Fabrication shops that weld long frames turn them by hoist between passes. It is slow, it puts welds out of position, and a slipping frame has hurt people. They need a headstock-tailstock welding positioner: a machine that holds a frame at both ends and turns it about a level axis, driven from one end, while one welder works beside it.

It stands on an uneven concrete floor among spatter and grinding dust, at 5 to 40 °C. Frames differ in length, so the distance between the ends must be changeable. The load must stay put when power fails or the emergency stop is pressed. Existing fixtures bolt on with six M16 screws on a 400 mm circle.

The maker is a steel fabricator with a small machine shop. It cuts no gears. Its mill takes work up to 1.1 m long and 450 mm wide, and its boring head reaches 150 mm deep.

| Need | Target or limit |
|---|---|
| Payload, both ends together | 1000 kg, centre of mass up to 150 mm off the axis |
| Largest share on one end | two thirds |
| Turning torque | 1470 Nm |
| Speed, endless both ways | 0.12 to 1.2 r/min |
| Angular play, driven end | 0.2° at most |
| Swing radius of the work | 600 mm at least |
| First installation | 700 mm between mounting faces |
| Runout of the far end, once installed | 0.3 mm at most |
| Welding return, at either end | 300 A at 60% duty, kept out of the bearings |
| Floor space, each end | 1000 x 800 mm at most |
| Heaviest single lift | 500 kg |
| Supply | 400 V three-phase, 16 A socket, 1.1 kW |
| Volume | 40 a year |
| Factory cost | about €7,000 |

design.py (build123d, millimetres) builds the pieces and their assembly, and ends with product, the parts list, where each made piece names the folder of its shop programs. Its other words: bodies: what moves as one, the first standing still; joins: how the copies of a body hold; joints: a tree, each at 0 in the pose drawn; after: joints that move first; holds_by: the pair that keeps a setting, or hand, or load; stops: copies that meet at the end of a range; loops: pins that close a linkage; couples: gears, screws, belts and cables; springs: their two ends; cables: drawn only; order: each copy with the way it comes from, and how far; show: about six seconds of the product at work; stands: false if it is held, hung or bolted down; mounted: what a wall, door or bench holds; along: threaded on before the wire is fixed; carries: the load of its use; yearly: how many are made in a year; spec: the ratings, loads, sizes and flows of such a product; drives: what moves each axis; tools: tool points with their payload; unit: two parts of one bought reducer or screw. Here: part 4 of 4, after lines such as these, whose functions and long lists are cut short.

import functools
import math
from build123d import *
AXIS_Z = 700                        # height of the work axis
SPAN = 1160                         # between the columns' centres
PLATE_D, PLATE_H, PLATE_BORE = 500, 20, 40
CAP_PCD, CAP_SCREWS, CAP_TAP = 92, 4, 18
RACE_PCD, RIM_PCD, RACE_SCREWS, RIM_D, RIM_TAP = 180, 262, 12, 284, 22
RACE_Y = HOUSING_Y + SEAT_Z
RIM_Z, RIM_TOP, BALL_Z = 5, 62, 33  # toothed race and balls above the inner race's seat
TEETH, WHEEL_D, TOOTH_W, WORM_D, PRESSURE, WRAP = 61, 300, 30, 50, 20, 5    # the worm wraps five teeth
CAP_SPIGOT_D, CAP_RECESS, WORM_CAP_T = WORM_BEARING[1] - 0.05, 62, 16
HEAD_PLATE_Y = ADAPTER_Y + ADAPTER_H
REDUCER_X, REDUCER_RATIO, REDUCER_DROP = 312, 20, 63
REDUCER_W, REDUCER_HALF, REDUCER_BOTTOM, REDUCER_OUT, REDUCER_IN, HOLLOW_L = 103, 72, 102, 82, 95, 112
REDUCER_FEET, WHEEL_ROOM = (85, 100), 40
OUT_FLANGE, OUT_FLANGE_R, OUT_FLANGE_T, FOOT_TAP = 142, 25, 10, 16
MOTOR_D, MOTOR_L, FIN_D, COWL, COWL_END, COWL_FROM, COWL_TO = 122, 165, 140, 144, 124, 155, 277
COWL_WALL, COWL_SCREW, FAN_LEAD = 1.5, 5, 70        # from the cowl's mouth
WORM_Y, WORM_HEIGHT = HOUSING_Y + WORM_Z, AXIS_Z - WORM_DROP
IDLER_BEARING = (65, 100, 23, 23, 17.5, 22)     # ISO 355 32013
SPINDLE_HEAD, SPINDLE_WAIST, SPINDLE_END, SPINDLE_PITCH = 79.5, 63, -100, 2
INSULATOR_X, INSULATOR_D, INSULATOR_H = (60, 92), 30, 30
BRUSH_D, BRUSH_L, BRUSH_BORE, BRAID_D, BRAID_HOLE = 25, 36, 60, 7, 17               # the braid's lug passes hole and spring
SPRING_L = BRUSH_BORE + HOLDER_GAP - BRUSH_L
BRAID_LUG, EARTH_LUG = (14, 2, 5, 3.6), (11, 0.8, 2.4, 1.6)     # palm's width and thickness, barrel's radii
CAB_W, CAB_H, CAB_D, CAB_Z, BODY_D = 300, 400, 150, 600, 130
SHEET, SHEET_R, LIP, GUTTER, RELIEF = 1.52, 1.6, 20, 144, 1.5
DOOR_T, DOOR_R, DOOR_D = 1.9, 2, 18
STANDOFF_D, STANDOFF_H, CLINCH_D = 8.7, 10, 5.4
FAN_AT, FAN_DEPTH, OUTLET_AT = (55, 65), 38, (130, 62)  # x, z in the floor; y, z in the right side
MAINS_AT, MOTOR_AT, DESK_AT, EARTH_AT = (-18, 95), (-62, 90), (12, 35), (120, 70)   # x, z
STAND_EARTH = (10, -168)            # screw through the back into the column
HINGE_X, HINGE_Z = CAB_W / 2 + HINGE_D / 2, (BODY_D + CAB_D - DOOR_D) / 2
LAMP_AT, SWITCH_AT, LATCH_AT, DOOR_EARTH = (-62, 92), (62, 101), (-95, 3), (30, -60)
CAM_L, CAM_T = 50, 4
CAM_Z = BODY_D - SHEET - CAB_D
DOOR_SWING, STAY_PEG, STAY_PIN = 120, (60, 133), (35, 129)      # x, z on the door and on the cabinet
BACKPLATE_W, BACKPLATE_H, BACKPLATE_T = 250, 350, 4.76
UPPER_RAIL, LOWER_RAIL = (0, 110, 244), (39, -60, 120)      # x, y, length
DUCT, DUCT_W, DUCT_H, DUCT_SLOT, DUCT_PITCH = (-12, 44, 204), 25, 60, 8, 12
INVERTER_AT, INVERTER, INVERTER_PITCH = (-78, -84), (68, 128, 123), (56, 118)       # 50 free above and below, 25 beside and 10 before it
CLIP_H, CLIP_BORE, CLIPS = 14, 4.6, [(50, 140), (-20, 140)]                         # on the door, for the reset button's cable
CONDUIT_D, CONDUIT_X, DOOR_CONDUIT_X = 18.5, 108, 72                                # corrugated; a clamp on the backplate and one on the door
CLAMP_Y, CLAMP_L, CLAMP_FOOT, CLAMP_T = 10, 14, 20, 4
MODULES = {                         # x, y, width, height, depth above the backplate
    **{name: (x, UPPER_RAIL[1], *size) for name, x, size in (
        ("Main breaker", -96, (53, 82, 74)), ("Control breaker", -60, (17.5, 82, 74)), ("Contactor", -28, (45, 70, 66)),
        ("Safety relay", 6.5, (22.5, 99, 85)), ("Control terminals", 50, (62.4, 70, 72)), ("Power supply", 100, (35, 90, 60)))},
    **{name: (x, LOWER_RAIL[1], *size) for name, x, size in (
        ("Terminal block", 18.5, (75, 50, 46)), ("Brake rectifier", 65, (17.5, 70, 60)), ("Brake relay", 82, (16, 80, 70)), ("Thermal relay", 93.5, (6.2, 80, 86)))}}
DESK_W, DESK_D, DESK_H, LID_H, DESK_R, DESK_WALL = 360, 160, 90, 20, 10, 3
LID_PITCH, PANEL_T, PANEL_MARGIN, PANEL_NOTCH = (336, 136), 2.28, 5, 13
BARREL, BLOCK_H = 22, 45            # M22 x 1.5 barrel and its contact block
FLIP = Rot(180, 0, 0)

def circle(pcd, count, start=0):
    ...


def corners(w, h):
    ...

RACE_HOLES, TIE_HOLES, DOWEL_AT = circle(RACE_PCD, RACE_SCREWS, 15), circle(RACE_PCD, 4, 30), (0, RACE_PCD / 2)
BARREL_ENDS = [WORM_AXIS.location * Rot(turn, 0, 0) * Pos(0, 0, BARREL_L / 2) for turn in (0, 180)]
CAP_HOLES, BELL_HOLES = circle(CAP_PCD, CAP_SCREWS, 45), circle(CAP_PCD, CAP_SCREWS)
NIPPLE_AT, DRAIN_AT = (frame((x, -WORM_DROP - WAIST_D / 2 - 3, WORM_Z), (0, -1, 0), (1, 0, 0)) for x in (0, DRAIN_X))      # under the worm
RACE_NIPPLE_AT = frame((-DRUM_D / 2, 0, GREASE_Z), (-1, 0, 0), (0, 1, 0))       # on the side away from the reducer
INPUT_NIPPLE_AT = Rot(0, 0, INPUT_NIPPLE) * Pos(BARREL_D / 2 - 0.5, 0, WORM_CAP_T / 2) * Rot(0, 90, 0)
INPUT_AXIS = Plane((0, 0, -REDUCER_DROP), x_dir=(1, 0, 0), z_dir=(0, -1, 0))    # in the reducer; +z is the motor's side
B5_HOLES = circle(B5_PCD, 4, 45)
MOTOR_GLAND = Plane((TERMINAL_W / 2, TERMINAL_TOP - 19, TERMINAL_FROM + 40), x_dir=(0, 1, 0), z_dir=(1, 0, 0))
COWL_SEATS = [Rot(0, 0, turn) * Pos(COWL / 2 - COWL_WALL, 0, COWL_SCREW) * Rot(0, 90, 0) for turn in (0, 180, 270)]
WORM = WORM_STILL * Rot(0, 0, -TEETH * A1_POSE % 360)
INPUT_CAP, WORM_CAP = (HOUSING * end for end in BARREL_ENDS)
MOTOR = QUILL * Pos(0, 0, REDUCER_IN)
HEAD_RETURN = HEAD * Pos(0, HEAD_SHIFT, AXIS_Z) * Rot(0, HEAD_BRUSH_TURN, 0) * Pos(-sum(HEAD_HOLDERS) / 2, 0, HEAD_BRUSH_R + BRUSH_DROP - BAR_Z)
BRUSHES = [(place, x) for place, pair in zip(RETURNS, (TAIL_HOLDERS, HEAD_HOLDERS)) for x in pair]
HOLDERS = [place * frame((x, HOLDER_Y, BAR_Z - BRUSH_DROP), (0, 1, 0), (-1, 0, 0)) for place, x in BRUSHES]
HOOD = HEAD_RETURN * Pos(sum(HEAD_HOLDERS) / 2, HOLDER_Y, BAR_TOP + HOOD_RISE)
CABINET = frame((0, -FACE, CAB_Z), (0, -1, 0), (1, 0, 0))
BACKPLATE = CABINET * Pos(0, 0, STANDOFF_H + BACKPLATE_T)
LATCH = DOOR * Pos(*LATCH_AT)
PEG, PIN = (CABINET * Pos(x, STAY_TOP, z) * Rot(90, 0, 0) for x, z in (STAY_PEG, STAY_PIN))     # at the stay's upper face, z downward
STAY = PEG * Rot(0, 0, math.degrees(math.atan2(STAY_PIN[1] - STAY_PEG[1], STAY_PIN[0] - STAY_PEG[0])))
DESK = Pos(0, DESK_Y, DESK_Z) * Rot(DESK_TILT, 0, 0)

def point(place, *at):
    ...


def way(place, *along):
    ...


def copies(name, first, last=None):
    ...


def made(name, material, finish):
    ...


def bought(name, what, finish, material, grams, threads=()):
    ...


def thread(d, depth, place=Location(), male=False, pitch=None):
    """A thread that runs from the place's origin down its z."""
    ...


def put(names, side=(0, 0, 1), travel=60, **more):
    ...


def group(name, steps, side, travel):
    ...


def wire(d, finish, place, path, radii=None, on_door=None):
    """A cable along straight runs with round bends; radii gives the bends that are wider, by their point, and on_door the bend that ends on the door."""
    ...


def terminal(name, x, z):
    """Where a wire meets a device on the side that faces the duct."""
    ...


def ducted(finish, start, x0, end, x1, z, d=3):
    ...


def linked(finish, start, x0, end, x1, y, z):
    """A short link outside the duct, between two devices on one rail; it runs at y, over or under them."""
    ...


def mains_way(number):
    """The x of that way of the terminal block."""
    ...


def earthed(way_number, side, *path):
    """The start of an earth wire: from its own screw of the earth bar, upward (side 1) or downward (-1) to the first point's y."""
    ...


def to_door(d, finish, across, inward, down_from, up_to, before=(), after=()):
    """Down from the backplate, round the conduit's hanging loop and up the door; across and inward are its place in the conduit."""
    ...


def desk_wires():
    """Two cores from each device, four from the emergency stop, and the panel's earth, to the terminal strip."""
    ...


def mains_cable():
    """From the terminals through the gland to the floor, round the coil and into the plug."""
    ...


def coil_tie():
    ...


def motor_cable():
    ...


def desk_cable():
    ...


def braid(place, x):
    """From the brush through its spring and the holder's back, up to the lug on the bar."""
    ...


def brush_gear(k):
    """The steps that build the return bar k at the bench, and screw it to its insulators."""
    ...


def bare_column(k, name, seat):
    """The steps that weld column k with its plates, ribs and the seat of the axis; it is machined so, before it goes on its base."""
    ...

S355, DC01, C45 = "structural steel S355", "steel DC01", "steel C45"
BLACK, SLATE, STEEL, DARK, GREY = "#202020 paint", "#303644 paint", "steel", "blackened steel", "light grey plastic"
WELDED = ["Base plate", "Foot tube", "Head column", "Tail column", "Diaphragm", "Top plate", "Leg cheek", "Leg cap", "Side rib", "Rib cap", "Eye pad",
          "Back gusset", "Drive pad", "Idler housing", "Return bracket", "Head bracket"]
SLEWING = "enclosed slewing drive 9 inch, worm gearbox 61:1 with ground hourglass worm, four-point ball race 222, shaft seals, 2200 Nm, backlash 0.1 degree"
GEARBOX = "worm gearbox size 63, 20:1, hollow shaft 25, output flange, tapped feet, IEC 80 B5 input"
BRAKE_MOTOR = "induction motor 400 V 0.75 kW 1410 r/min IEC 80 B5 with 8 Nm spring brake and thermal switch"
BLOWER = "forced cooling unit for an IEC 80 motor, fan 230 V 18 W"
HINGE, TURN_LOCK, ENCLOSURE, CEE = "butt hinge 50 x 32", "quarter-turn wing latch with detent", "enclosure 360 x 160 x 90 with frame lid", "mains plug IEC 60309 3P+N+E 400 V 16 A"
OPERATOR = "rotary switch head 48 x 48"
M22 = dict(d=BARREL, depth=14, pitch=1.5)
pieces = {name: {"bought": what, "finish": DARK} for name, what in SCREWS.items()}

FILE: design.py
for piece in [
    *[made(name, S355, BLACK) for name in (*WELDED, "Drive cover")], made("Desk shelf", "mild steel S235", BLACK),
    *[made(name, DC01, BLACK) for name in ("Column cap", "Cabinet shell", "Cabinet roof", "Cabinet floor", "Cabinet lug", "Door", "Door lug", "Brush hood", "Rim guard")],
    made("Reducer bell", S355, BLACK), made("Faceplate adapter", C45, "#4a5060 paint"), made("Faceplate", S355, "copper"),
    made("Idler spindle", C45, STEEL), made("Idler spacer", S355, STEEL), made("Idler hub", C45, DARK), made("Idler cap", C45, BLACK),
    made("Return bar", "copper", "copper"), made("Brush holder", "brass C360", "brass"), made("Brush spring", "stainless steel 304", "stainless steel"),
    made("Backplate", "mild steel S235", "zinc steel"), made("Door stay", "galvanised steel DX51D", "zinc steel"),
    made("Door gasket", "foam", "dark grey foam"), made("Desk panel", "aluminium 5052-H32", "#1a1a1a paint"),
    bought("Eye bolt", "eye bolt DIN 580 M16", BLACK, STEEL, 280, [thread(16, 27, male=True)]),
    bought("Cap plug", "blanking plug 110", "black plastic", "LDPE", 25),
    bought("Gear housing", SLEWING, SLATE, "cast iron", 18000, [
        *[thread(8, CAP_TAP, end * Pos(x, y)) for end in BARREL_ENDS for x, y in CAP_HOLES], *[thread(6, 12, at) for at in (NIPPLE_AT, RACE_NIPPLE_AT)], thread(10, 12, DRAIN_AT, pitch=1)]),
    bought("Inner race", SLEWING, STEEL, STEEL, 8500, [thread(8, CAP_TAP, Pos(x, y) * FLIP) for x, y in TIE_HOLES]),
    bought("Toothed race", SLEWING, STEEL, STEEL, 11100, [thread(12, RIM_TAP, Pos(x, y, RIM_TOP)) for x, y in circle(RIM_PCD, RACE_SCREWS, 15)]),
    bought("Worm", SLEWING, STEEL, STEEL, 4170), bought("Worm cone", SLEWING, STEEL, STEEL, 250), bought("Worm cup", SLEWING, STEEL, STEEL, 140),
    bought("Worm shim", SLEWING, STEEL, STEEL, 12), bought("Worm cap", SLEWING, SLATE, STEEL, 1370, [thread(6, WORM_CAP_T, Pos(0, 0, WORM_CAP_T))]),
    bought("Input cap", SLEWING, SLATE, STEEL, 980, [*[thread(8, WORM_CAP_T, Pos(x, y, WORM_CAP_T)) for x, y in BELL_HOLES], thread(6, 8, INPUT_NIPPLE_AT)]),
    *[bought(name, SLEWING, "black rubber", "rubber NBR", grams) for name, grams in (("Worm seal", 14), ("Ring seal", 130), ("Race seal", 12))],
    bought("Drain plug", "screw plug DIN 908 M10 x 1", "zinc steel", STEEL, 8, [thread(10, 8, male=True, pitch=1)]),
    bought("Tie screw", SLEWING, DARK, STEEL, 15, [thread(8, 25, male=True)]), bought("Cap screw", SLEWING, DARK, STEEL, 13, [thread(8, 20, male=True)]),
    bought("Drive dowel", "dowel pin ISO 2338 10 m6 x 36", STEEL, STEEL, 22),
    bought("Idler cone", "cone of a taper roller bearing 32013, 65 x 100 x 23", STEEL, STEEL, 410),
    bought("Idler cup", "cup of a taper roller bearing 32013, 65 x 100 x 23", STEEL, STEEL, 220),
    bought("Idler seal", "shaft seal DIN 3760 100 x 120 x 12", "black rubber", "rubber NBR", 60),
    bought("V-ring", "V-ring seal VL-300", "black rubber", "rubber NBR", 45),
    bought("Worm key", "parallel key DIN 6885 A 8 x 7 x 70", STEEL, STEEL, 30),
    bought("Grease nipple", "grease nipple DIN 71412 A M6", "zinc steel", STEEL, 3, [thread(6, 5.5, male=True)]),
    bought("Reducer case", GEARBOX, "#181818 paint", "aluminium", 3900, [
        *[thread(8, FOOT_TAP, Pos(x, y, REDUCER_HALF)) for x, y in corners(*REDUCER_FEET)],
        *[thread(10, 12, INPUT_AXIS.location * Pos(x, y, REDUCER_IN)) for x, y in B5_HOLES]]),
    bought("Reducer wheel", GEARBOX, "bronze", "phosphor bronze", 2000), bought("Reducer worm", GEARBOX, STEEL, STEEL, 600),
    bought("Motor stator", BRAKE_MOTOR, "#141414 paint", "aluminium", 7200, [
        thread(20, 12, MOTOR_GLAND.location, pitch=1.5), *[thread(4, 8, Pos(0, 0, COWL_FROM) * seat) for seat in COWL_SEATS]]),
    bought("Motor rotor", BRAKE_MOTOR, STEEL, STEEL, 3200), bought("Motor brake", BRAKE_MOTOR, DARK, STEEL, 1600),
    bought("Fan cowl", BLOWER, "#141414 paint", STEEL, 600), bought("Cooling fan", BLOWER, "dark grey plastic", "PBT-GF30", 450),
    bought("Tab washer", "tab washer DIN 5406 MB13", STEEL, STEEL, 29),
    bought("Lock nut", "lock nut DIN 981 KM13, M65 x 2", STEEL, STEEL, 200, [thread(IDLER_BEARING[0], 12, Pos(0, 0, 12), pitch=SPINDLE_PITCH)]),
    bought("Insulator", "standoff insulator 30 x 30 M8", "#7a2018 plastic", "bakelite", 45, [thread(8, 12, Pos(0, 0, INSULATOR_H)), thread(8, 12, FLIP)]),
    bought("Brush", "copper-graphite brush 25 x 36, 150 A at 60% duty, with braid of 25 mm2", "#6b4a3a", "copper", 100),
    bought("Braid lug", "crimp ring lug M6, 25 mm2", "tin", "copper", 9), bought("Earth lug", "crimp ring lug M6, 2.5 mm2", "tin", "copper", 1.5),
    bought("Cable gland", "cable gland M20 x 1.5", "black plastic", "PA6", 12, [thread(20, 10, male=True, pitch=1.5)]),
    bought("Gland nut", "gland nut M20 x 1.5", "black plastic", "PA6", 2, [thread(20, 6, Pos(0, 0, 6), pitch=1.5)]),
    bought("Screen gland", "EMC cable gland M20 x 1.5, whose spring grips the screen all round", "nickel", "brass", 40, [thread(20, 10, male=True, pitch=1.5)]),
    bought("Screen nut", "EMC gland nut M20 x 1.5, whose teeth cut through the coat", "nickel", "brass", 10, [thread(20, 6, Pos(0, 0, 6), pitch=1.5)]),
    bought("Upper rail", "mounting rail TH35 x 7.5, 244 long", "zinc steel", STEEL, 85), bought("Lower rail", "mounting rail TH35 x 7.5, 120 long", "zinc steel", STEEL, 42),
    bought("Wiring duct", "slotted wiring duct 25 x 60", "grey plastic", "PVC", 40), bought("Earth bar", "earth bar, 7 ways of 10 mm2", "brass", "brass", 90),
    bought("Filter fan", "snap-in filter fan 80 x 80, 24 V 2 W, 20 m3/h, IP54", "black plastic", "PC-ABS V0", 110),
    bought("Outlet filter", "snap-in outlet filter 80 x 80, IP54", "black plastic", "PC-ABS V0", 35),
    bought("Inverter", "frequency inverter 3 x 400 V 0.75 kW 2.7 A, vector control, with safe torque off and two relay outputs", "dark grey plastic", "PC-ABS V0", 850),
    bought("Main breaker", "circuit breaker 3-pole C6 400 V 6 A", GREY, "PA6 V0", 350), bought("Control breaker", "circuit breaker 1-pole C2 230 V 2 A", GREY, "PA6 V0", 120),
    bought("Safety relay", "two-channel safety relay 24 V, contacts 6 A", "yellow plastic", "PA6 V0", 180),
    bought("Contactor", "contactor 3-pole 400 V 9 A, coil 24 V", GREY, "PA6 V0", 230), bought("Power supply", "power supply 230 V to 24 V 1.5 A", "dark grey plastic", "PC-ABS V0", 120),
    bought("Brake relay", "relay 230 V 8 A, coil 24 V, reinforced insulation, on its socket", "blue plastic", "PA6 V0", 70), bought("Brake rectifier", "brake rectifier 230 V to 205 V 1 A", "black plastic", "PA6 V0", 60),
    bought("Thermal relay", "coupling relay 6.2 wide, coil 230 V with RC filter, gold contact 24 V 50 mA, reinforced insulation 6 kV", "blue plastic", "PA6 V0", 35),
    bought("Terminal block", "terminal block, 12 ways of 4 mm2, 32 A", "grey plastic", "PA6 V0", 115),
    bought("Control terminals", "two-tier terminal block, 24 ways of 2.5 mm2, 24 A", "grey plastic", "PA6 V0", 150),
    bought("Fixed leaf", HINGE, BLACK, STEEL, 20), bought("Door leaf", HINGE, BLACK, STEEL, 16),
    bought("Latch body", TURN_LOCK, "#2a2a2a plastic", "PA6-GF30", 25, [thread(BARREL, 16, male=True, pitch=1.5)]),
    bought("Latch handle", TURN_LOCK, "#2a2a2a plastic", "PA6-GF30", 35, [thread(4, 12, Pos(0, 0, CAM_Z - CAM_T + 0.2) * FLIP)]),
    bought("Latch nut", "thin nut M22 x 1.5", "zinc steel", STEEL, 10, [thread(BARREL, 5, Pos(0, 0, 5), pitch=1.5)]),
    bought("Latch cam", "latch tongue 50, for a square of 8", "zinc steel", STEEL, 27), bought("Cam washer", "washer ISO 7093 M4", "zinc steel", STEEL, 1),
    bought("Rating plate", "self-adhesive rating plate 148 x 102", "#151515 paint", "aluminium", 20),
    bought("Label holder", "label holder 30 x 50 for 22 mm devices", "dark grey plastic", "ABS", 3),
    bought("Supply lamp", "lit push button 22 mm, white, lamp 24 V 0.2 W, one make contact 24 V 3 A", "white plastic", "PC", 20, [thread(male=True, **M22)]),
    bought("Ready lamp", "pilot lamp 22 mm, green, 24 V 0.2 W", "#0c7a48 plastic", "PC", 12, [thread(male=True, **M22)]),
    bought("Emergency stop", "emergency stop button 22 mm, latching, two break contacts 24 V 3 A", "#e03a40 plastic", "PA6", 40, [thread(male=True, **M22)]),
    bought("Button bezel", "push-button head 22 mm", "silver plastic", "PA6", 10, [thread(male=True, **M22)]),
    bought("Speed button", "mushroom cap for a 22 mm push button", "#35302e plastic", "PA6", 8), bought("Direction selector", "lever for a 22 mm selector switch", "black plastic", "PA6", 5),
    bought("Start button", "flush cap for a 22 mm push button", "#3c9a70 plastic", "PA6", 3), bought("Stop button", "raised cap for a 22 mm push button", "#e03a40 plastic", "PA6", 5),
    bought("Contact block", "two-pole contact block for 22 mm buttons, 24 V 3 A, with its ring nut", "dark grey plastic", "PA6 V0", 30, [thread(**M22)]),
    bought("Ring nut", "ring nut M22 x 1.5", "black plastic", "PA6", 2, [thread(BARREL, 8, Pos(0, 0, 8), pitch=1.5)]),
    bought("Desk terminals", "terminal strip, 17 ways of 1.5 mm2, 10 A", "grey plastic", "PA6 V0", 45),
    bought("Cable clip", "self-adhesive cable clamp", "white plastic", "PA6", 5), bought("Conduit clamp", "screw-on clamp for corrugated conduit 18.5", "black plastic", "PA6", 7),
    bought("Clamp stud", "weld stud ISO 13918 PT M6 x 12", "copper", STEEL, 3, [thread(6, 12, Pos(0, 0, 12), male=True)]),
    bought("Switch plate", OPERATOR, GREY, "PA6", 15, [thread(male=True, **M22)]), bought("Switch knob", OPERATOR, "#2a2a2a plastic", "PA6", 10),
    bought("Main switch", "main switch 3-pole and neutral 400 V 16 A, centre mounted", "dark grey plastic", "PA6 V0", 110, [thread(**M22)]),
    bought("Desk case", ENCLOSURE, "#141414 plastic", "ABS", 480, [thread(6, 18, Pos(x, y, DESK_H - LID_H)) for x, y in corners(*LID_PITCH)]),
    bought("Desk lid", ENCLOSURE, "#141414 plastic", "ABS", 140),
    bought("Mains plug", CEE, "#d81e46 plastic", "PA6", 140), bought("Plug nut", CEE, GREY, "PA6", 15),
]:
    pieces.update(piece)

welds = [("Drive pad-1", "Head column-1"), ("Idler housing-1", "Tail column-1"), ("Return bracket-1", "Tail column-1"), ("Head bracket-1", "Head column-1"),     # MAG fillets
         ("Cabinet roof-1", "Cabinet shell-1"), ("Cabinet floor-1", "Cabinet shell-1"),     # TIG; the seams also fill the bend reliefs, which are drawn open
         ("Cabinet lug-1", "Cabinet roof-1"), ("Door lug-1", "Door-1"), ("Clamp stud-1", "Door-1")]
for s, post in enumerate(("Head column-1", "Tail column-1"), 1):
    base = f"Base plate-{s}"
    welds += [(name, post) for name in (base, f"Top plate-{s}", f"Back gusset-{s}", *copies("Diaphragm", 2 * s - 1, 2 * s))] + [(f"Back gusset-{s}", base)]
    for k in (2 * s - 1, 2 * s):
        foot, leg, rib = f"Foot tube-{k}", f"Leg cap-{k}", f"Side rib-{k}"
        welds += [(foot, base), (leg, foot), (leg, post), (rib, post), (rib, leg), (f"Rib cap-{k}", rib), (f"Eye pad-{k}", rib)]
        welds += [(cheek, other) for cheek in copies("Leg cheek", 2 * k - 1, 2 * k) for other in (base, post, foot, leg)]

pressed = [("Worm key-1", "Worm-1"), ("Drive dowel-1", "Drive pad-1"), ("Idler seal-1", "Idler housing-1"), ("Idler hub-1", "Idler spindle-1"),
           ("V-ring-1", "Faceplate adapter-1"),     # it grips by its own stretch
           # studs, standoffs and clinch nuts are self-clinching: the sheet flows into their grooves, which are not drawn
           ("Earth stud-1", "Cabinet floor-1"), ("Earth stud-2", "Door-1"), ("Earth stud-3", "Desk panel-1"), ("Stay stud-1", "Cabinet lug-1"), ("Stay stud-2", "Door stay-1"),
           ("Idler cone-1", "Idler spindle-1"), *[(name, "Idler housing-1") for name in copies("Idler cup", 2)],
           *[(name, "Cabinet shell-1") for name in copies("Standoff", 4) + copies("Clinch nut", 4)], *[(name, "Door-1") for name in copies("Clinch nut", 5, 8)]]
BUTTON_CAPS = ["Speed button-1", "Speed button-2", "Direction selector-1", "Start button-1", "Stop button-1"]
pressed += zip(BUTTON_CAPS, copies("Button bezel", 5))      # each cap sits on the plunger inside its bought head, and moves with it
snapped = [(f"{name}-1", "Upper rail-1" if at[1] == UPPER_RAIL[1] else "Lower rail-1") for name, at in MODULES.items()]
snapped += [*zip(copies("Cap plug", 2), copies("Column cap", 2)), ("Filter fan-1", "Cabinet floor-1"), ("Outlet filter-1", "Cabinet shell-1")]
glued = [("Door gasket-1", "Door-1"), ("Rating plate-1", "Door-1"), ("Desk panel-1", "Desk lid-1"), *[(name, "Door-1") for name in copies("Cable clip", 2)]]

UP, DOWN, EAST, WEST, NORTH, SOUTH = (0, 0, 1), (0, 0, -1), (1, 0, 0), (-1, 0, 0), (0, 1, 0), (0, -1, 0)
OFF_DESK, INTO_DESK = way(DESK, 0, 0, 1), way(DESK, 0, 0, -1)
WORM_POINT = [0, WORM_Y, WORM_HEIGHT]

SLEWING_DRIVE = [f"{name}-{k}" for name, count in (("Gear housing", 1), ("Inner race", 1), ("Toothed race", 1), ("Worm", 1), ("Worm cone", 2), ("Worm cup", 2), ("Worm shim", 2),
                                                   ("Worm cap", 1), ("Input cap", 1), ("Worm seal", 1), ("Ring seal", 1), ("Race seal", 1), ("Tie screw", 4), ("Cap screw", 8))
                 for k in range(1, count + 1)]

order = [
    put(copies("Base plate", 2)), put(copies("Foot tube", 4)),
    *bare_column(1, "Head column", put("Drive pad-1", NORTH)), *bare_column(2, "Tail column", put("Idler housing-1", SOUTH, 240)),
    put("Back gusset-1", SOUTH, 120), put("Back gusset-2", NORTH, 120), put(copies("Leg cheek", 8), UP, 1000), put(copies("Leg cap", 2), SOUTH, 450), put(copies("Leg cap", 3, 4), NORTH, 450),
    put("Head bracket-1", NORTH), put("Return bracket-1", SOUTH),
    put(copies("Column cap", 2)), put(copies("Column cap screw", 8)), put(copies("Cap plug", 2)),
    put(["Eye bolt-1", "Eye bolt-4"], EAST), put(["Eye bolt-2", "Eye bolt-3"], WEST),
    put(copies("Insulator", 2), SOUTH), put(copies("Insulator screw", 2)), put(copies("Insulator", 3, 4), NORTH), put(copies("Insulator screw", 3, 4), way(HEAD_RETURN, 0, 0, -1), 25),
    # the slewing drive hangs in a sling until its screws are in; pilot and dowel place it
    put("Drive dowel-1", NORTH), put(SLEWING_DRIVE, NORTH, 130), put(copies("Race screw", RACE_SCREWS), NORTH, 110),
    put(["Drain plug-1", "Grease nipple-1"], DOWN, 20), put(["Grease nipple-2", "Grease nipple-4"], EAST, 20), put("Grease nipple-5", way(INPUT_CAP * INPUT_NIPPLE_AT, 0, 0, 1), 20),
    put("Reducer bell-1", WEST, 230), put(copies("Barrel screw", 4), WEST, 210),
    put("Worm key-1", way(WORM, 1, 0, 0), 30),
    put(["Reducer case-1", "Reducer wheel-1", "Reducer worm-1"], WEST, 150),
    put(["Flange nut-1", "Flange nut-3"], DOWN, 120), put(["Flange nut-2", "Flange nut-4"]),     # each is held in a spanner while its screw goes in
    {"put": ["Flange screw-1"], "path": [[38, 0, 0], [0, 0, -60], [0, 500, 0]]}, put("Flange screw-3", EAST, 440),
    {"put": ["Flange screw-2", "Flange screw-4"], "path": [[38, 0, 0], [0, 0, 450]]},
    put(["Motor stator-1", "Motor rotor-1", "Motor brake-1"], SOUTH), put(copies("Motor screw", 4), SOUTH, 300),
    put(["Fan cowl-1", "Cooling fan-1"], SOUTH, 110), *[put(name, side, 20) for name, side in zip(copies("Cowl screw", 3), (EAST, WEST, DOWN))],
    put("Screen gland-2", EAST, 20), put("Drive cover-1", WEST, 220), put(copies("Cover screw", 4)),
    *group("adapter", [put("Faceplate adapter-1"), put("V-ring-1", SOUTH, 20)], NORTH, 60), put(copies("Adapter screw", RACE_SCREWS), NORTH),
    *brush_gear(2), put("Brush hood-1", way(HOOD, 0, 0, 1), 80), put("Hood screw-1", way(HOOD, -1, 0, 0), 20), put("Hood screw-2", way(HOOD, 1, 0, 0), 20),
    put("Rim guard-1", NORTH), put(copies("Guard screw", 2), NORTH),
    put("Faceplate-1", NORTH), put(copies("Faceplate screw", 8), NORTH),
    # idler: the front cone is pressed on the spindle at the bench, and the rear one slides on
    put("Idler cup-1", SOUTH, 120), put("Idler cup-2", NORTH), put("Idler seal-1", SOUTH, 100), *brush_gear(1),
    *group("spindle", [put("Idler hub-1"), put("Idler spindle-1", SOUTH, 300), put("Idler cone-1", NORTH, 220)], SOUTH, 300),
    put("Idler spacer-1", NORTH, 200), put("Idler cone-2", NORTH), put("Tab washer-1", NORTH), put("Lock nut-1", NORTH),
    put("Idler cap-1", NORTH), put(copies("Idler cap screw", 4), NORTH), put("Grease nipple-3", NORTH),
    put("Faceplate-2", SOUTH), put(copies("Faceplate screw", 9, 16), SOUTH),
    # cabinet
    *group("cabinet", [put("Cabinet shell-1"), put("Cabinet roof-1"), put("Cabinet floor-1", DOWN), *group("pin", [put("Cabinet lug-1"), put("Stay stud-1")], SOUTH, 60),
                       put(copies("Standoff", 4), NORTH), put(copies("Clinch nut", 4), WEST), put("Earth stud-1", DOWN), put("Earth lug-1"), put("Earth nut-1"),
                       put(["Cable gland-1", "Screen gland-1"], DOWN), put("Cable gland-2"), put(["Gland nut-1", "Screen nut-1"]), put("Gland nut-2", DOWN)], SOUTH, 200),
    put(copies("Cabinet screw", 4), SOUTH, 170), put("Earth lug-4", SOUTH, 170), put("Earth screw-1", SOUTH, 170),
    *group("switchgear", [put("Backplate-1"), put(["Upper rail-1", "Lower rail-1", "Wiring duct-1", "Earth bar-1", "Inverter-1", "Conduit clamp-1"], SOUTH),
                          put([*copies("Small screw", 8), *copies("Case screw", 4), "Backplate screw-5"], SOUTH, 140), *[put(f"{name}-1", SOUTH, 140) for name in MODULES]], SOUTH, 160),
    put(copies("Backplate screw", 4), SOUTH, 160), put("Filter fan-1", DOWN), put("Outlet filter-1", EAST),
    {"group": "stay", "steps": [put("Door stay-1"), put("Stay stud-2")]}, {"put": ["@stay"], "path": [[0, 0, -20], [30, 0, 0], [0, -120, 0]]}, put("Stay nut-1", DOWN),
    {"group": "door", "steps": [
        put("Door-1"), put(["Door lug-1", "Clamp stud-1"], NORTH), put(copies("Clinch nut", 5, 8), WEST), put("Earth stud-2", SOUTH), put("Earth lug-2", NORTH), put("Earth nut-2", NORTH),
        put("Door gasket-1", NORTH), put(["Latch body-1", "Latch handle-1"], SOUTH), put("Latch nut-1", NORTH), put("Latch cam-1", NORTH),
        put("Cam washer-1", NORTH), put("Cam screw-1", NORTH), put(["Rating plate-1", "Label holder-1"], SOUTH), put("Supply lamp-1", SOUTH, 80),
        put(["Switch plate-1", "Switch knob-1"], SOUTH), put(["Ring nut-1", "Main switch-1", "Conduit clamp-2", *copies("Cable clip", 2)], NORTH), put("Clamp nut-1", NORTH)]},
    {"put": ["@door"], "path": [[0, 0, -14], [18, 0, 0], [0, -90, 0]]},
    put(["Fixed leaf-1", "Door leaf-1"], EAST), put(["Fixed leaf-2", "Door leaf-2"], EAST), put(copies("Small screw", 9, 16), EAST),
    # desk
    put("Desk shelf-1", SOUTH, 200), put(copies("Shelf screw", 2), SOUTH),
    *group("desk", [put("Desk case-1"), put("Cable gland-3", OFF_DESK, 90), put("Gland nut-3", INTO_DESK)], OFF_DESK, 60), put(copies("Case screw", 5, 8), OFF_DESK, 90),
    put("Desk terminals-1", OFF_DESK, 90), put(copies("Strip screw", 2), OFF_DESK, 90),
    *group("panel", [put("Desk panel-1"), put("Earth stud-3", OFF_DESK), put("Earth lug-3", INTO_DESK), put("Earth nut-3", INTO_DESK), put("Desk lid-1", INTO_DESK),
                     put([*copies("Button bezel", 5), "Emergency stop-1", "Ready lamp-1"], OFF_DESK), put(BUTTON_CAPS, OFF_DESK),
                     put([*copies("Contact block", 5), *copies("Ring nut", 2, 3)], INTO_DESK)], OFF_DESK, 60),
    put(copies("Lid screw", 4), OFF_DESK), put(["Mains plug-1", "Plug nut-1"], SOUTH, 100),
]

UNDER_TERMINALS, OVER_SUPPLY = LOWER_RAIL[1] - MODULES["Terminal block"][3] / 2, UPPER_RAIL[1] + MODULES["Power supply"][3] / 2
LOW_LINK, HIGH_LINK, THERMAL_X = -112, 172, MODULES["Thermal relay"][0]     # mains links run under the lower rail, 24 V links over the upper one
ON_PLATE = STANDOFF_H + BACKPLATE_T
ON_DOOR, IN_LUG, IN_BAR = CAB_D - DOOR_T - ON_PLATE, SHEET + EARTH_LUG[2], 7
FLOOR_LUG, BACK_LUG, MOTOR_Z = IN_LUG - CAB_H / 2, IN_LUG - ON_PLATE, MOTOR_AT[1] - ON_PLATE
LOOM_D, LOOM_OFF, CORE_OFF = 7, 3.55, 4.7       # the two looms of the main switch, and how far they and the two thinner runs lie from the conduit's axis

# Supply rails
#   400 V 3-phase, 16 A plug: mains cable 5 x 2.5, terminal block, main switch, main breaker 6 A, contactor, inverter (2.7 A, 4 A peak)
#   230 V, control breaker 2 A: power supply, forced fan 0.1 A, brake relay and rectifier (205 V, 0.12 A), thermal switch and its relay's coil
#   24 V 1.5 A (PELV), power supply, shared out on the control terminals: safety relay, contactor and brake relay coils, filter fan, lamps, desk devices
# Motor 2.0 A: inverter, by four cores of the screened motor cable, 10 x 0.75. Brake, fan and thermal switch: terminal block, by its other three pairs.
#   That cable carries no 24 V, and its screen is earthed all round in the brass glands at both ends.
# Terminal block, mains only: 1 to 3 phases, 4 neutral, 5 earth, 6 and 7 fan, 8 and 9 thermal switch, 10 and 11 brake, 12 brake relay; 6, 8 and 12 are bridged.
# Thermal switch: it holds in the thermal relay at 230 V; the relay's isolated contact reaches the inverter's fault input by the control terminals.
# The two relays take 24 V at the top and mains at the bottom, and so does the power supply. 24 V cores in duct and conduit are insulated for 500 V.
# Desk cable, 18 x 0.25, and the door's reset cable, 4 x 0.25: every core has its own control terminal.
# Emergency stop: two channels to the safety relay, which drops contactor, safe torque off and brake relay.
# Reset: the lit white button on the door, to the safety relay alone. It starts nothing; start is an input of the inverter, taken on its rising edge.
# Speed buttons, selector, start, stop and thermal relay: the grey loom to the inverter's inputs. No encoder.
# Inverter's relay 1: the brake relay, closed only while the motor has torque. Relay 2: the ready lamp, by the grey loom.
# Earth, 2.5 mm2, each wire under its own screw of the earth bar, whose feet bond the backplate: inverter, door stud, control terminals (desk panel),
#   mains terminal, screw in the column, floor stud, the power supply's 0 V. The motor's earth core and screen go to the inverter's earth terminal.
# Cooling: 20 m3/h from the filter fan in the floor to the outlet filter high in the side; 50 W of losses warm that air by 8 K.
# Welding current, 300 A at 60%: either faceplate, its two brushes, braids and insulated return bar; the welder's return lead forks to both bars.
cables = [
    mains_cable(), motor_cable(), desk_cable(), *[braid(place, x) for place, x in BRUSHES],
    wire(4, "black plastic", MOTOR, [(0, COWL / 2, COWL_FROM + FAN_LEAD), (0, 12, COWL_FROM + FAN_LEAD), (0, 12, COWL_TO - 31)]),
    # to the door: the corrugated conduit, and in it the main switch's feed and return, the reset cable and the door's earth
    to_door(CONDUIT_D, "black plastic", 0, 0, CLAMP_Y + CLAMP_L / 2, CLAMP_Y + CLAMP_L / 2),
    *[to_door(LOOM_D, "black plastic", 0, off, DUCT[1], SWITCH_AT[1] - 22, [terminal(name, x, CLIP_H + off), (x, DUCT[1], CLIP_H + off)])
      for name, x, off in (("Terminal block", -8.5, LOOM_OFF), ("Main breaker", -104.5, -LOOM_OFF))],
    to_door(4.5, "grey plastic", CORE_OFF, 0, 60.5, 45, [terminal("Control terminals", 72, CLIP_H), (72, 60.5, CLIP_H)],
            [(x, y, ON_DOOR - CLIP_H) for x, y in ((106, 45), (106, CLIPS[0][1]), (LAMP_AT[0], CLIPS[0][1]), (LAMP_AT[0], LAMP_AT[1] + 9))]),
    to_door(3, "green plastic", -CORE_OFF, 0, 36, 35, earthed(2, 1, (-105, 9), (-31, -105, 9), (-31, 36, 9)),
            [(DOOR_EARTH[0], 35, ON_DOOR - CLIP_H), *[(DOOR_EARTH[0], DOOR_EARTH[1] + up, ON_DOOR - EARTH_LUG[2]) for up in (50, 12)]]),
    # 400 and 230 V
    ducted("black plastic", "Main breaker", -78, "Contactor", -30, 24, 4), ducted("black plastic", "Contactor", -18, "Inverter", -66, 46, 4),
    ducted("black plastic", "Main breaker", -90, "Control breaker", -66, 29), ducted("red plastic", "Control breaker", -54, "Terminal block", mains_way(8), 29.5),
    ducted("red plastic", "Control breaker", -54, "Power supply", 96, 33),
    linked("red plastic", "Terminal block", mains_way(9), "Thermal relay", THERMAL_X, LOW_LINK, 24),
    linked("red plastic", "Terminal block", mains_way(12), "Brake relay", 86, LOW_LINK, 30), linked("red plastic", "Brake relay", 78, "Brake rectifier", 59, LOW_LINK, 36),
    linked("red plastic", "Brake rectifier", 65, "Terminal block", mains_way(10), -14, 24),
    wire(4, "black plastic", BACKPLATE, [(mains_way(6), UNDER_TERMINALS, 24), (mains_way(6), -162, 24), *[(MOTOR_AT[0] + 7, y, MOTOR_Z) for y in (-162, 10 - CAB_H / 2)]]),
    # 24 V
    linked("blue plastic", "Power supply", 96, "Control terminals", 72, HIGH_LINK, 24), ducted("blue plastic", "Thermal relay", THERMAL_X, "Control terminals", 42, 24),
    ducted("blue plastic", "Control terminals", 30, "Safety relay", 6, 23), linked("blue plastic", "Safety relay", 9, "Contactor", -10, HIGH_LINK, 40),
    ducted("blue plastic", "Safety relay", 6, "Brake relay", 78, 44), ducted("blue plastic", "Safety relay", 6, "Inverter", -78, 54.5),
    ducted("grey plastic", "Control terminals", 54, "Inverter", -90, 40.3, 4), ducted("blue plastic", "Inverter", -78, "Brake relay", 78, 51),
    wire(3, "blue plastic", BACKPLATE, [terminal("Control terminals", 54, 55), (54, FAN_DEPTH - CAB_H / 2, 55)]),
    # earth
    *[wire(3, "green plastic", BACKPLATE, path) for path in (
        earthed(1, -1, (-160, IN_BAR), (-66, -160, 45), (-66, INVERTER_AT[1] - INVERTER[1] / 2, 45)),
        earthed(3, 1, (-100, 18), (-41, -100, 18), (-41, 51, 18), (30, 51, 18), terminal("Control terminals", 30, 18)),
        earthed(4, 1, (-96, IN_BAR), *[(mains_way(5), y, IN_BAR) for y in (-96, UNDER_TERMINALS)]),
        earthed(5, -1, (-155, IN_BAR), (42, STAND_EARTH[1], BACK_LUG), (STAND_EARTH[0] + 12, STAND_EARTH[1], BACK_LUG)),
        earthed(6, -1, (FLOOR_LUG, IN_BAR), (EARTH_AT[0], FLOOR_LUG, IN_BAR), (EARTH_AT[0], FLOOR_LUG, EARTH_AT[1] - ON_PLATE - 12)),
        earthed(7, -1, (-145, IN_BAR), *[(x, y, IN_BAR) for x, y in ((124, -145), (124, HIGH_LINK), (104, HIGH_LINK), (104, OVER_SUPPLY))]))],    # 0 V
    *desk_wires(), coil_tie(),
]

product = {
    "name": "Headstock-tailstock welding positioner, kg",
    "yearly": 40,
    "pieces": pieces,
    "bodies": {
        "frame": ["Base plate-1"],
        "faceplate": ["Faceplate-1", "Faceplate adapter-1", "Toothed race-1", "V-ring-1", *copies("Adapter screw", RACE_SCREWS), *copies("Faceplate screw", 8)],
        "worm": ["Worm-1", *copies("Worm cone", 2), "Worm key-1", "Reducer wheel-1"],
        "rotor": ["Motor rotor-1", "Reducer worm-1"],
        "idler": ["Faceplate-2", "Idler hub-1", "Idler spindle-1", "Idler spacer-1", *copies("Idler cone", 2), "Tab washer-1", "Lock nut-1", *copies("Faceplate screw", 9, 16)],
        "door": ["Door-1", "Door lug-1", "Door gasket-1", *copies("Door leaf", 2), *copies("Clinch nut", 5, 8), *copies("Small screw", 13, 16), "Earth stud-2", "Earth lug-2",
                 "Earth nut-2", "Latch body-1", "Latch nut-1", "Rating plate-1", "Label holder-1", "Supply lamp-1", "Ring nut-1", "Switch plate-1",
                 "Switch knob-1", "Main switch-1", *copies("Cable clip", 2), "Conduit clamp-2", "Clamp stud-1", "Clamp nut-1"],
        "stay": ["Door stay-1", "Stay stud-2"],
        "latch": ["Latch handle-1", "Latch cam-1", "Cam washer-1", "Cam screw-1"]},
    "joins": [[*pair, how] for how, pairs in (("weld", welds), ("press", pressed), ("snap", snapped), ("glue", glued)) for pair in pairs],
    "joints": [
        {"name": "A1", "type": "hinge", "on": "frame", "moves": "faceplate", "at": [0, RACE_Y + BALL_Z, AXIS_Z], "axis": NORTH},
        {"name": "worm", "type": "hinge", "on": "frame", "moves": "worm", "at": WORM_POINT, "axis": EAST},
        {"name": "rotor", "type": "hinge", "on": "frame", "moves": "rotor", "at": point(MOTOR, 0, 0, 0), "axis": NORTH},
        {"name": "idler", "type": "hinge", "on": "frame", "moves": "idler", "at": [0, SPAN, AXIS_Z], "axis": NORTH},
        {"name": "door", "type": "hinge", "on": "frame", "moves": "door", "at": point(CABINET, HINGE_X, 0, HINGE_Z), "axis": UP, "range": [0, DOOR_SWING], "after": {"latch": 90}, "holds_by": "hand"},
        {"name": "stay", "type": "hinge", "on": "door", "moves": "stay", "at": point(PEG, 0, 0, 0), "axis": UP},
        {"name": "latch", "type": "hinge", "on": "door", "moves": "latch", "at": point(LATCH, 0, 0, 0), "axis": NORTH, "range": [0, 90], "holds_by": ["Latch body-1", "Latch handle-1"]}],
    "loops": [{"between": ["stay", "frame"], "type": "slot", "at": point(PIN, 0, 0, 0), "axis": UP, "along": way(STAY, 1, 0, 0)}],
    "stops": [{"joint": "door", "at": DOOR_SWING, "between": ["Door stay-1", "Stay stud-1"]}],
    "couples": [
        {"follows": "worm", "drive": "A1", "ratio": TEETH, "between": ["Worm-1", "Toothed race-1"]},
        {"follows": "rotor", "drive": "worm", "ratio": REDUCER_RATIO, "between": ["Reducer worm-1", "Reducer wheel-1"], "unit": True}],
    # at welding speed 5.1 Nm x 20 x 0.68 x 61 x 0.38 = 1610 Nm, less 45 of drag; at full speed, with 0.75 and 0.45, the rated load takes 570 of the motor's 750 W
    # 1464 r/min at 52 Hz / 1220 = 1.2 r/min; the peak is 140% of the motor's torque, within the inverter's 150%
    "drives": [{"joint": "A1", "by": ["Motor stator-1", "Motor rotor-1"], "rated": 1470, "peak": 2200, "speed": 7.2, "brake": True}],
    "tools": [{"on": "Faceplate-1", "at": [0, HEAD_PLATE_Y + PLATE_H, AXIS_Z], "payload_kg": 1000}],      # the two faceplates share it
    "springs": [{"copy": name, "from": ["frame", point(place, 0, 0, -BRUSH_BORE)], "to": ["frame", point(place, 0, 0, SPRING_L - BRUSH_BORE)]}
                for name, place in zip(copies("Brush spring", 4), HOLDERS)],
    "cables": cables,
    "order": order,
    "show": [{"move": {"A1": 90, "idler": 90}, "seconds": 1.5}, {"move": {"A1": 360, "idler": 360}, "seconds": 3, "steady": True}, {"move": {"A1": 270, "idler": 270}, "seconds": 1.5}],
    "carries": [{"on": copies("Faceplate", 2), "newtons": 9810}],
    "stands": False,
    "mounted": copies("Base plate", 2),     # each stand is held to the floor by six M12 anchors, which are not drawn
    "spec": {"grams": 460000, "volts": 400, "watts": 1100, "loads": [{"joint": "A1", "newton_metres": 1470}],
             "flows": [{"of": "air", "in": point(CABINET, FAN_AT[0], -CAB_H / 2, FAN_AT[1]), "out": point(CABINET, CAB_W / 2, *OUTLET_AT)}]},
}
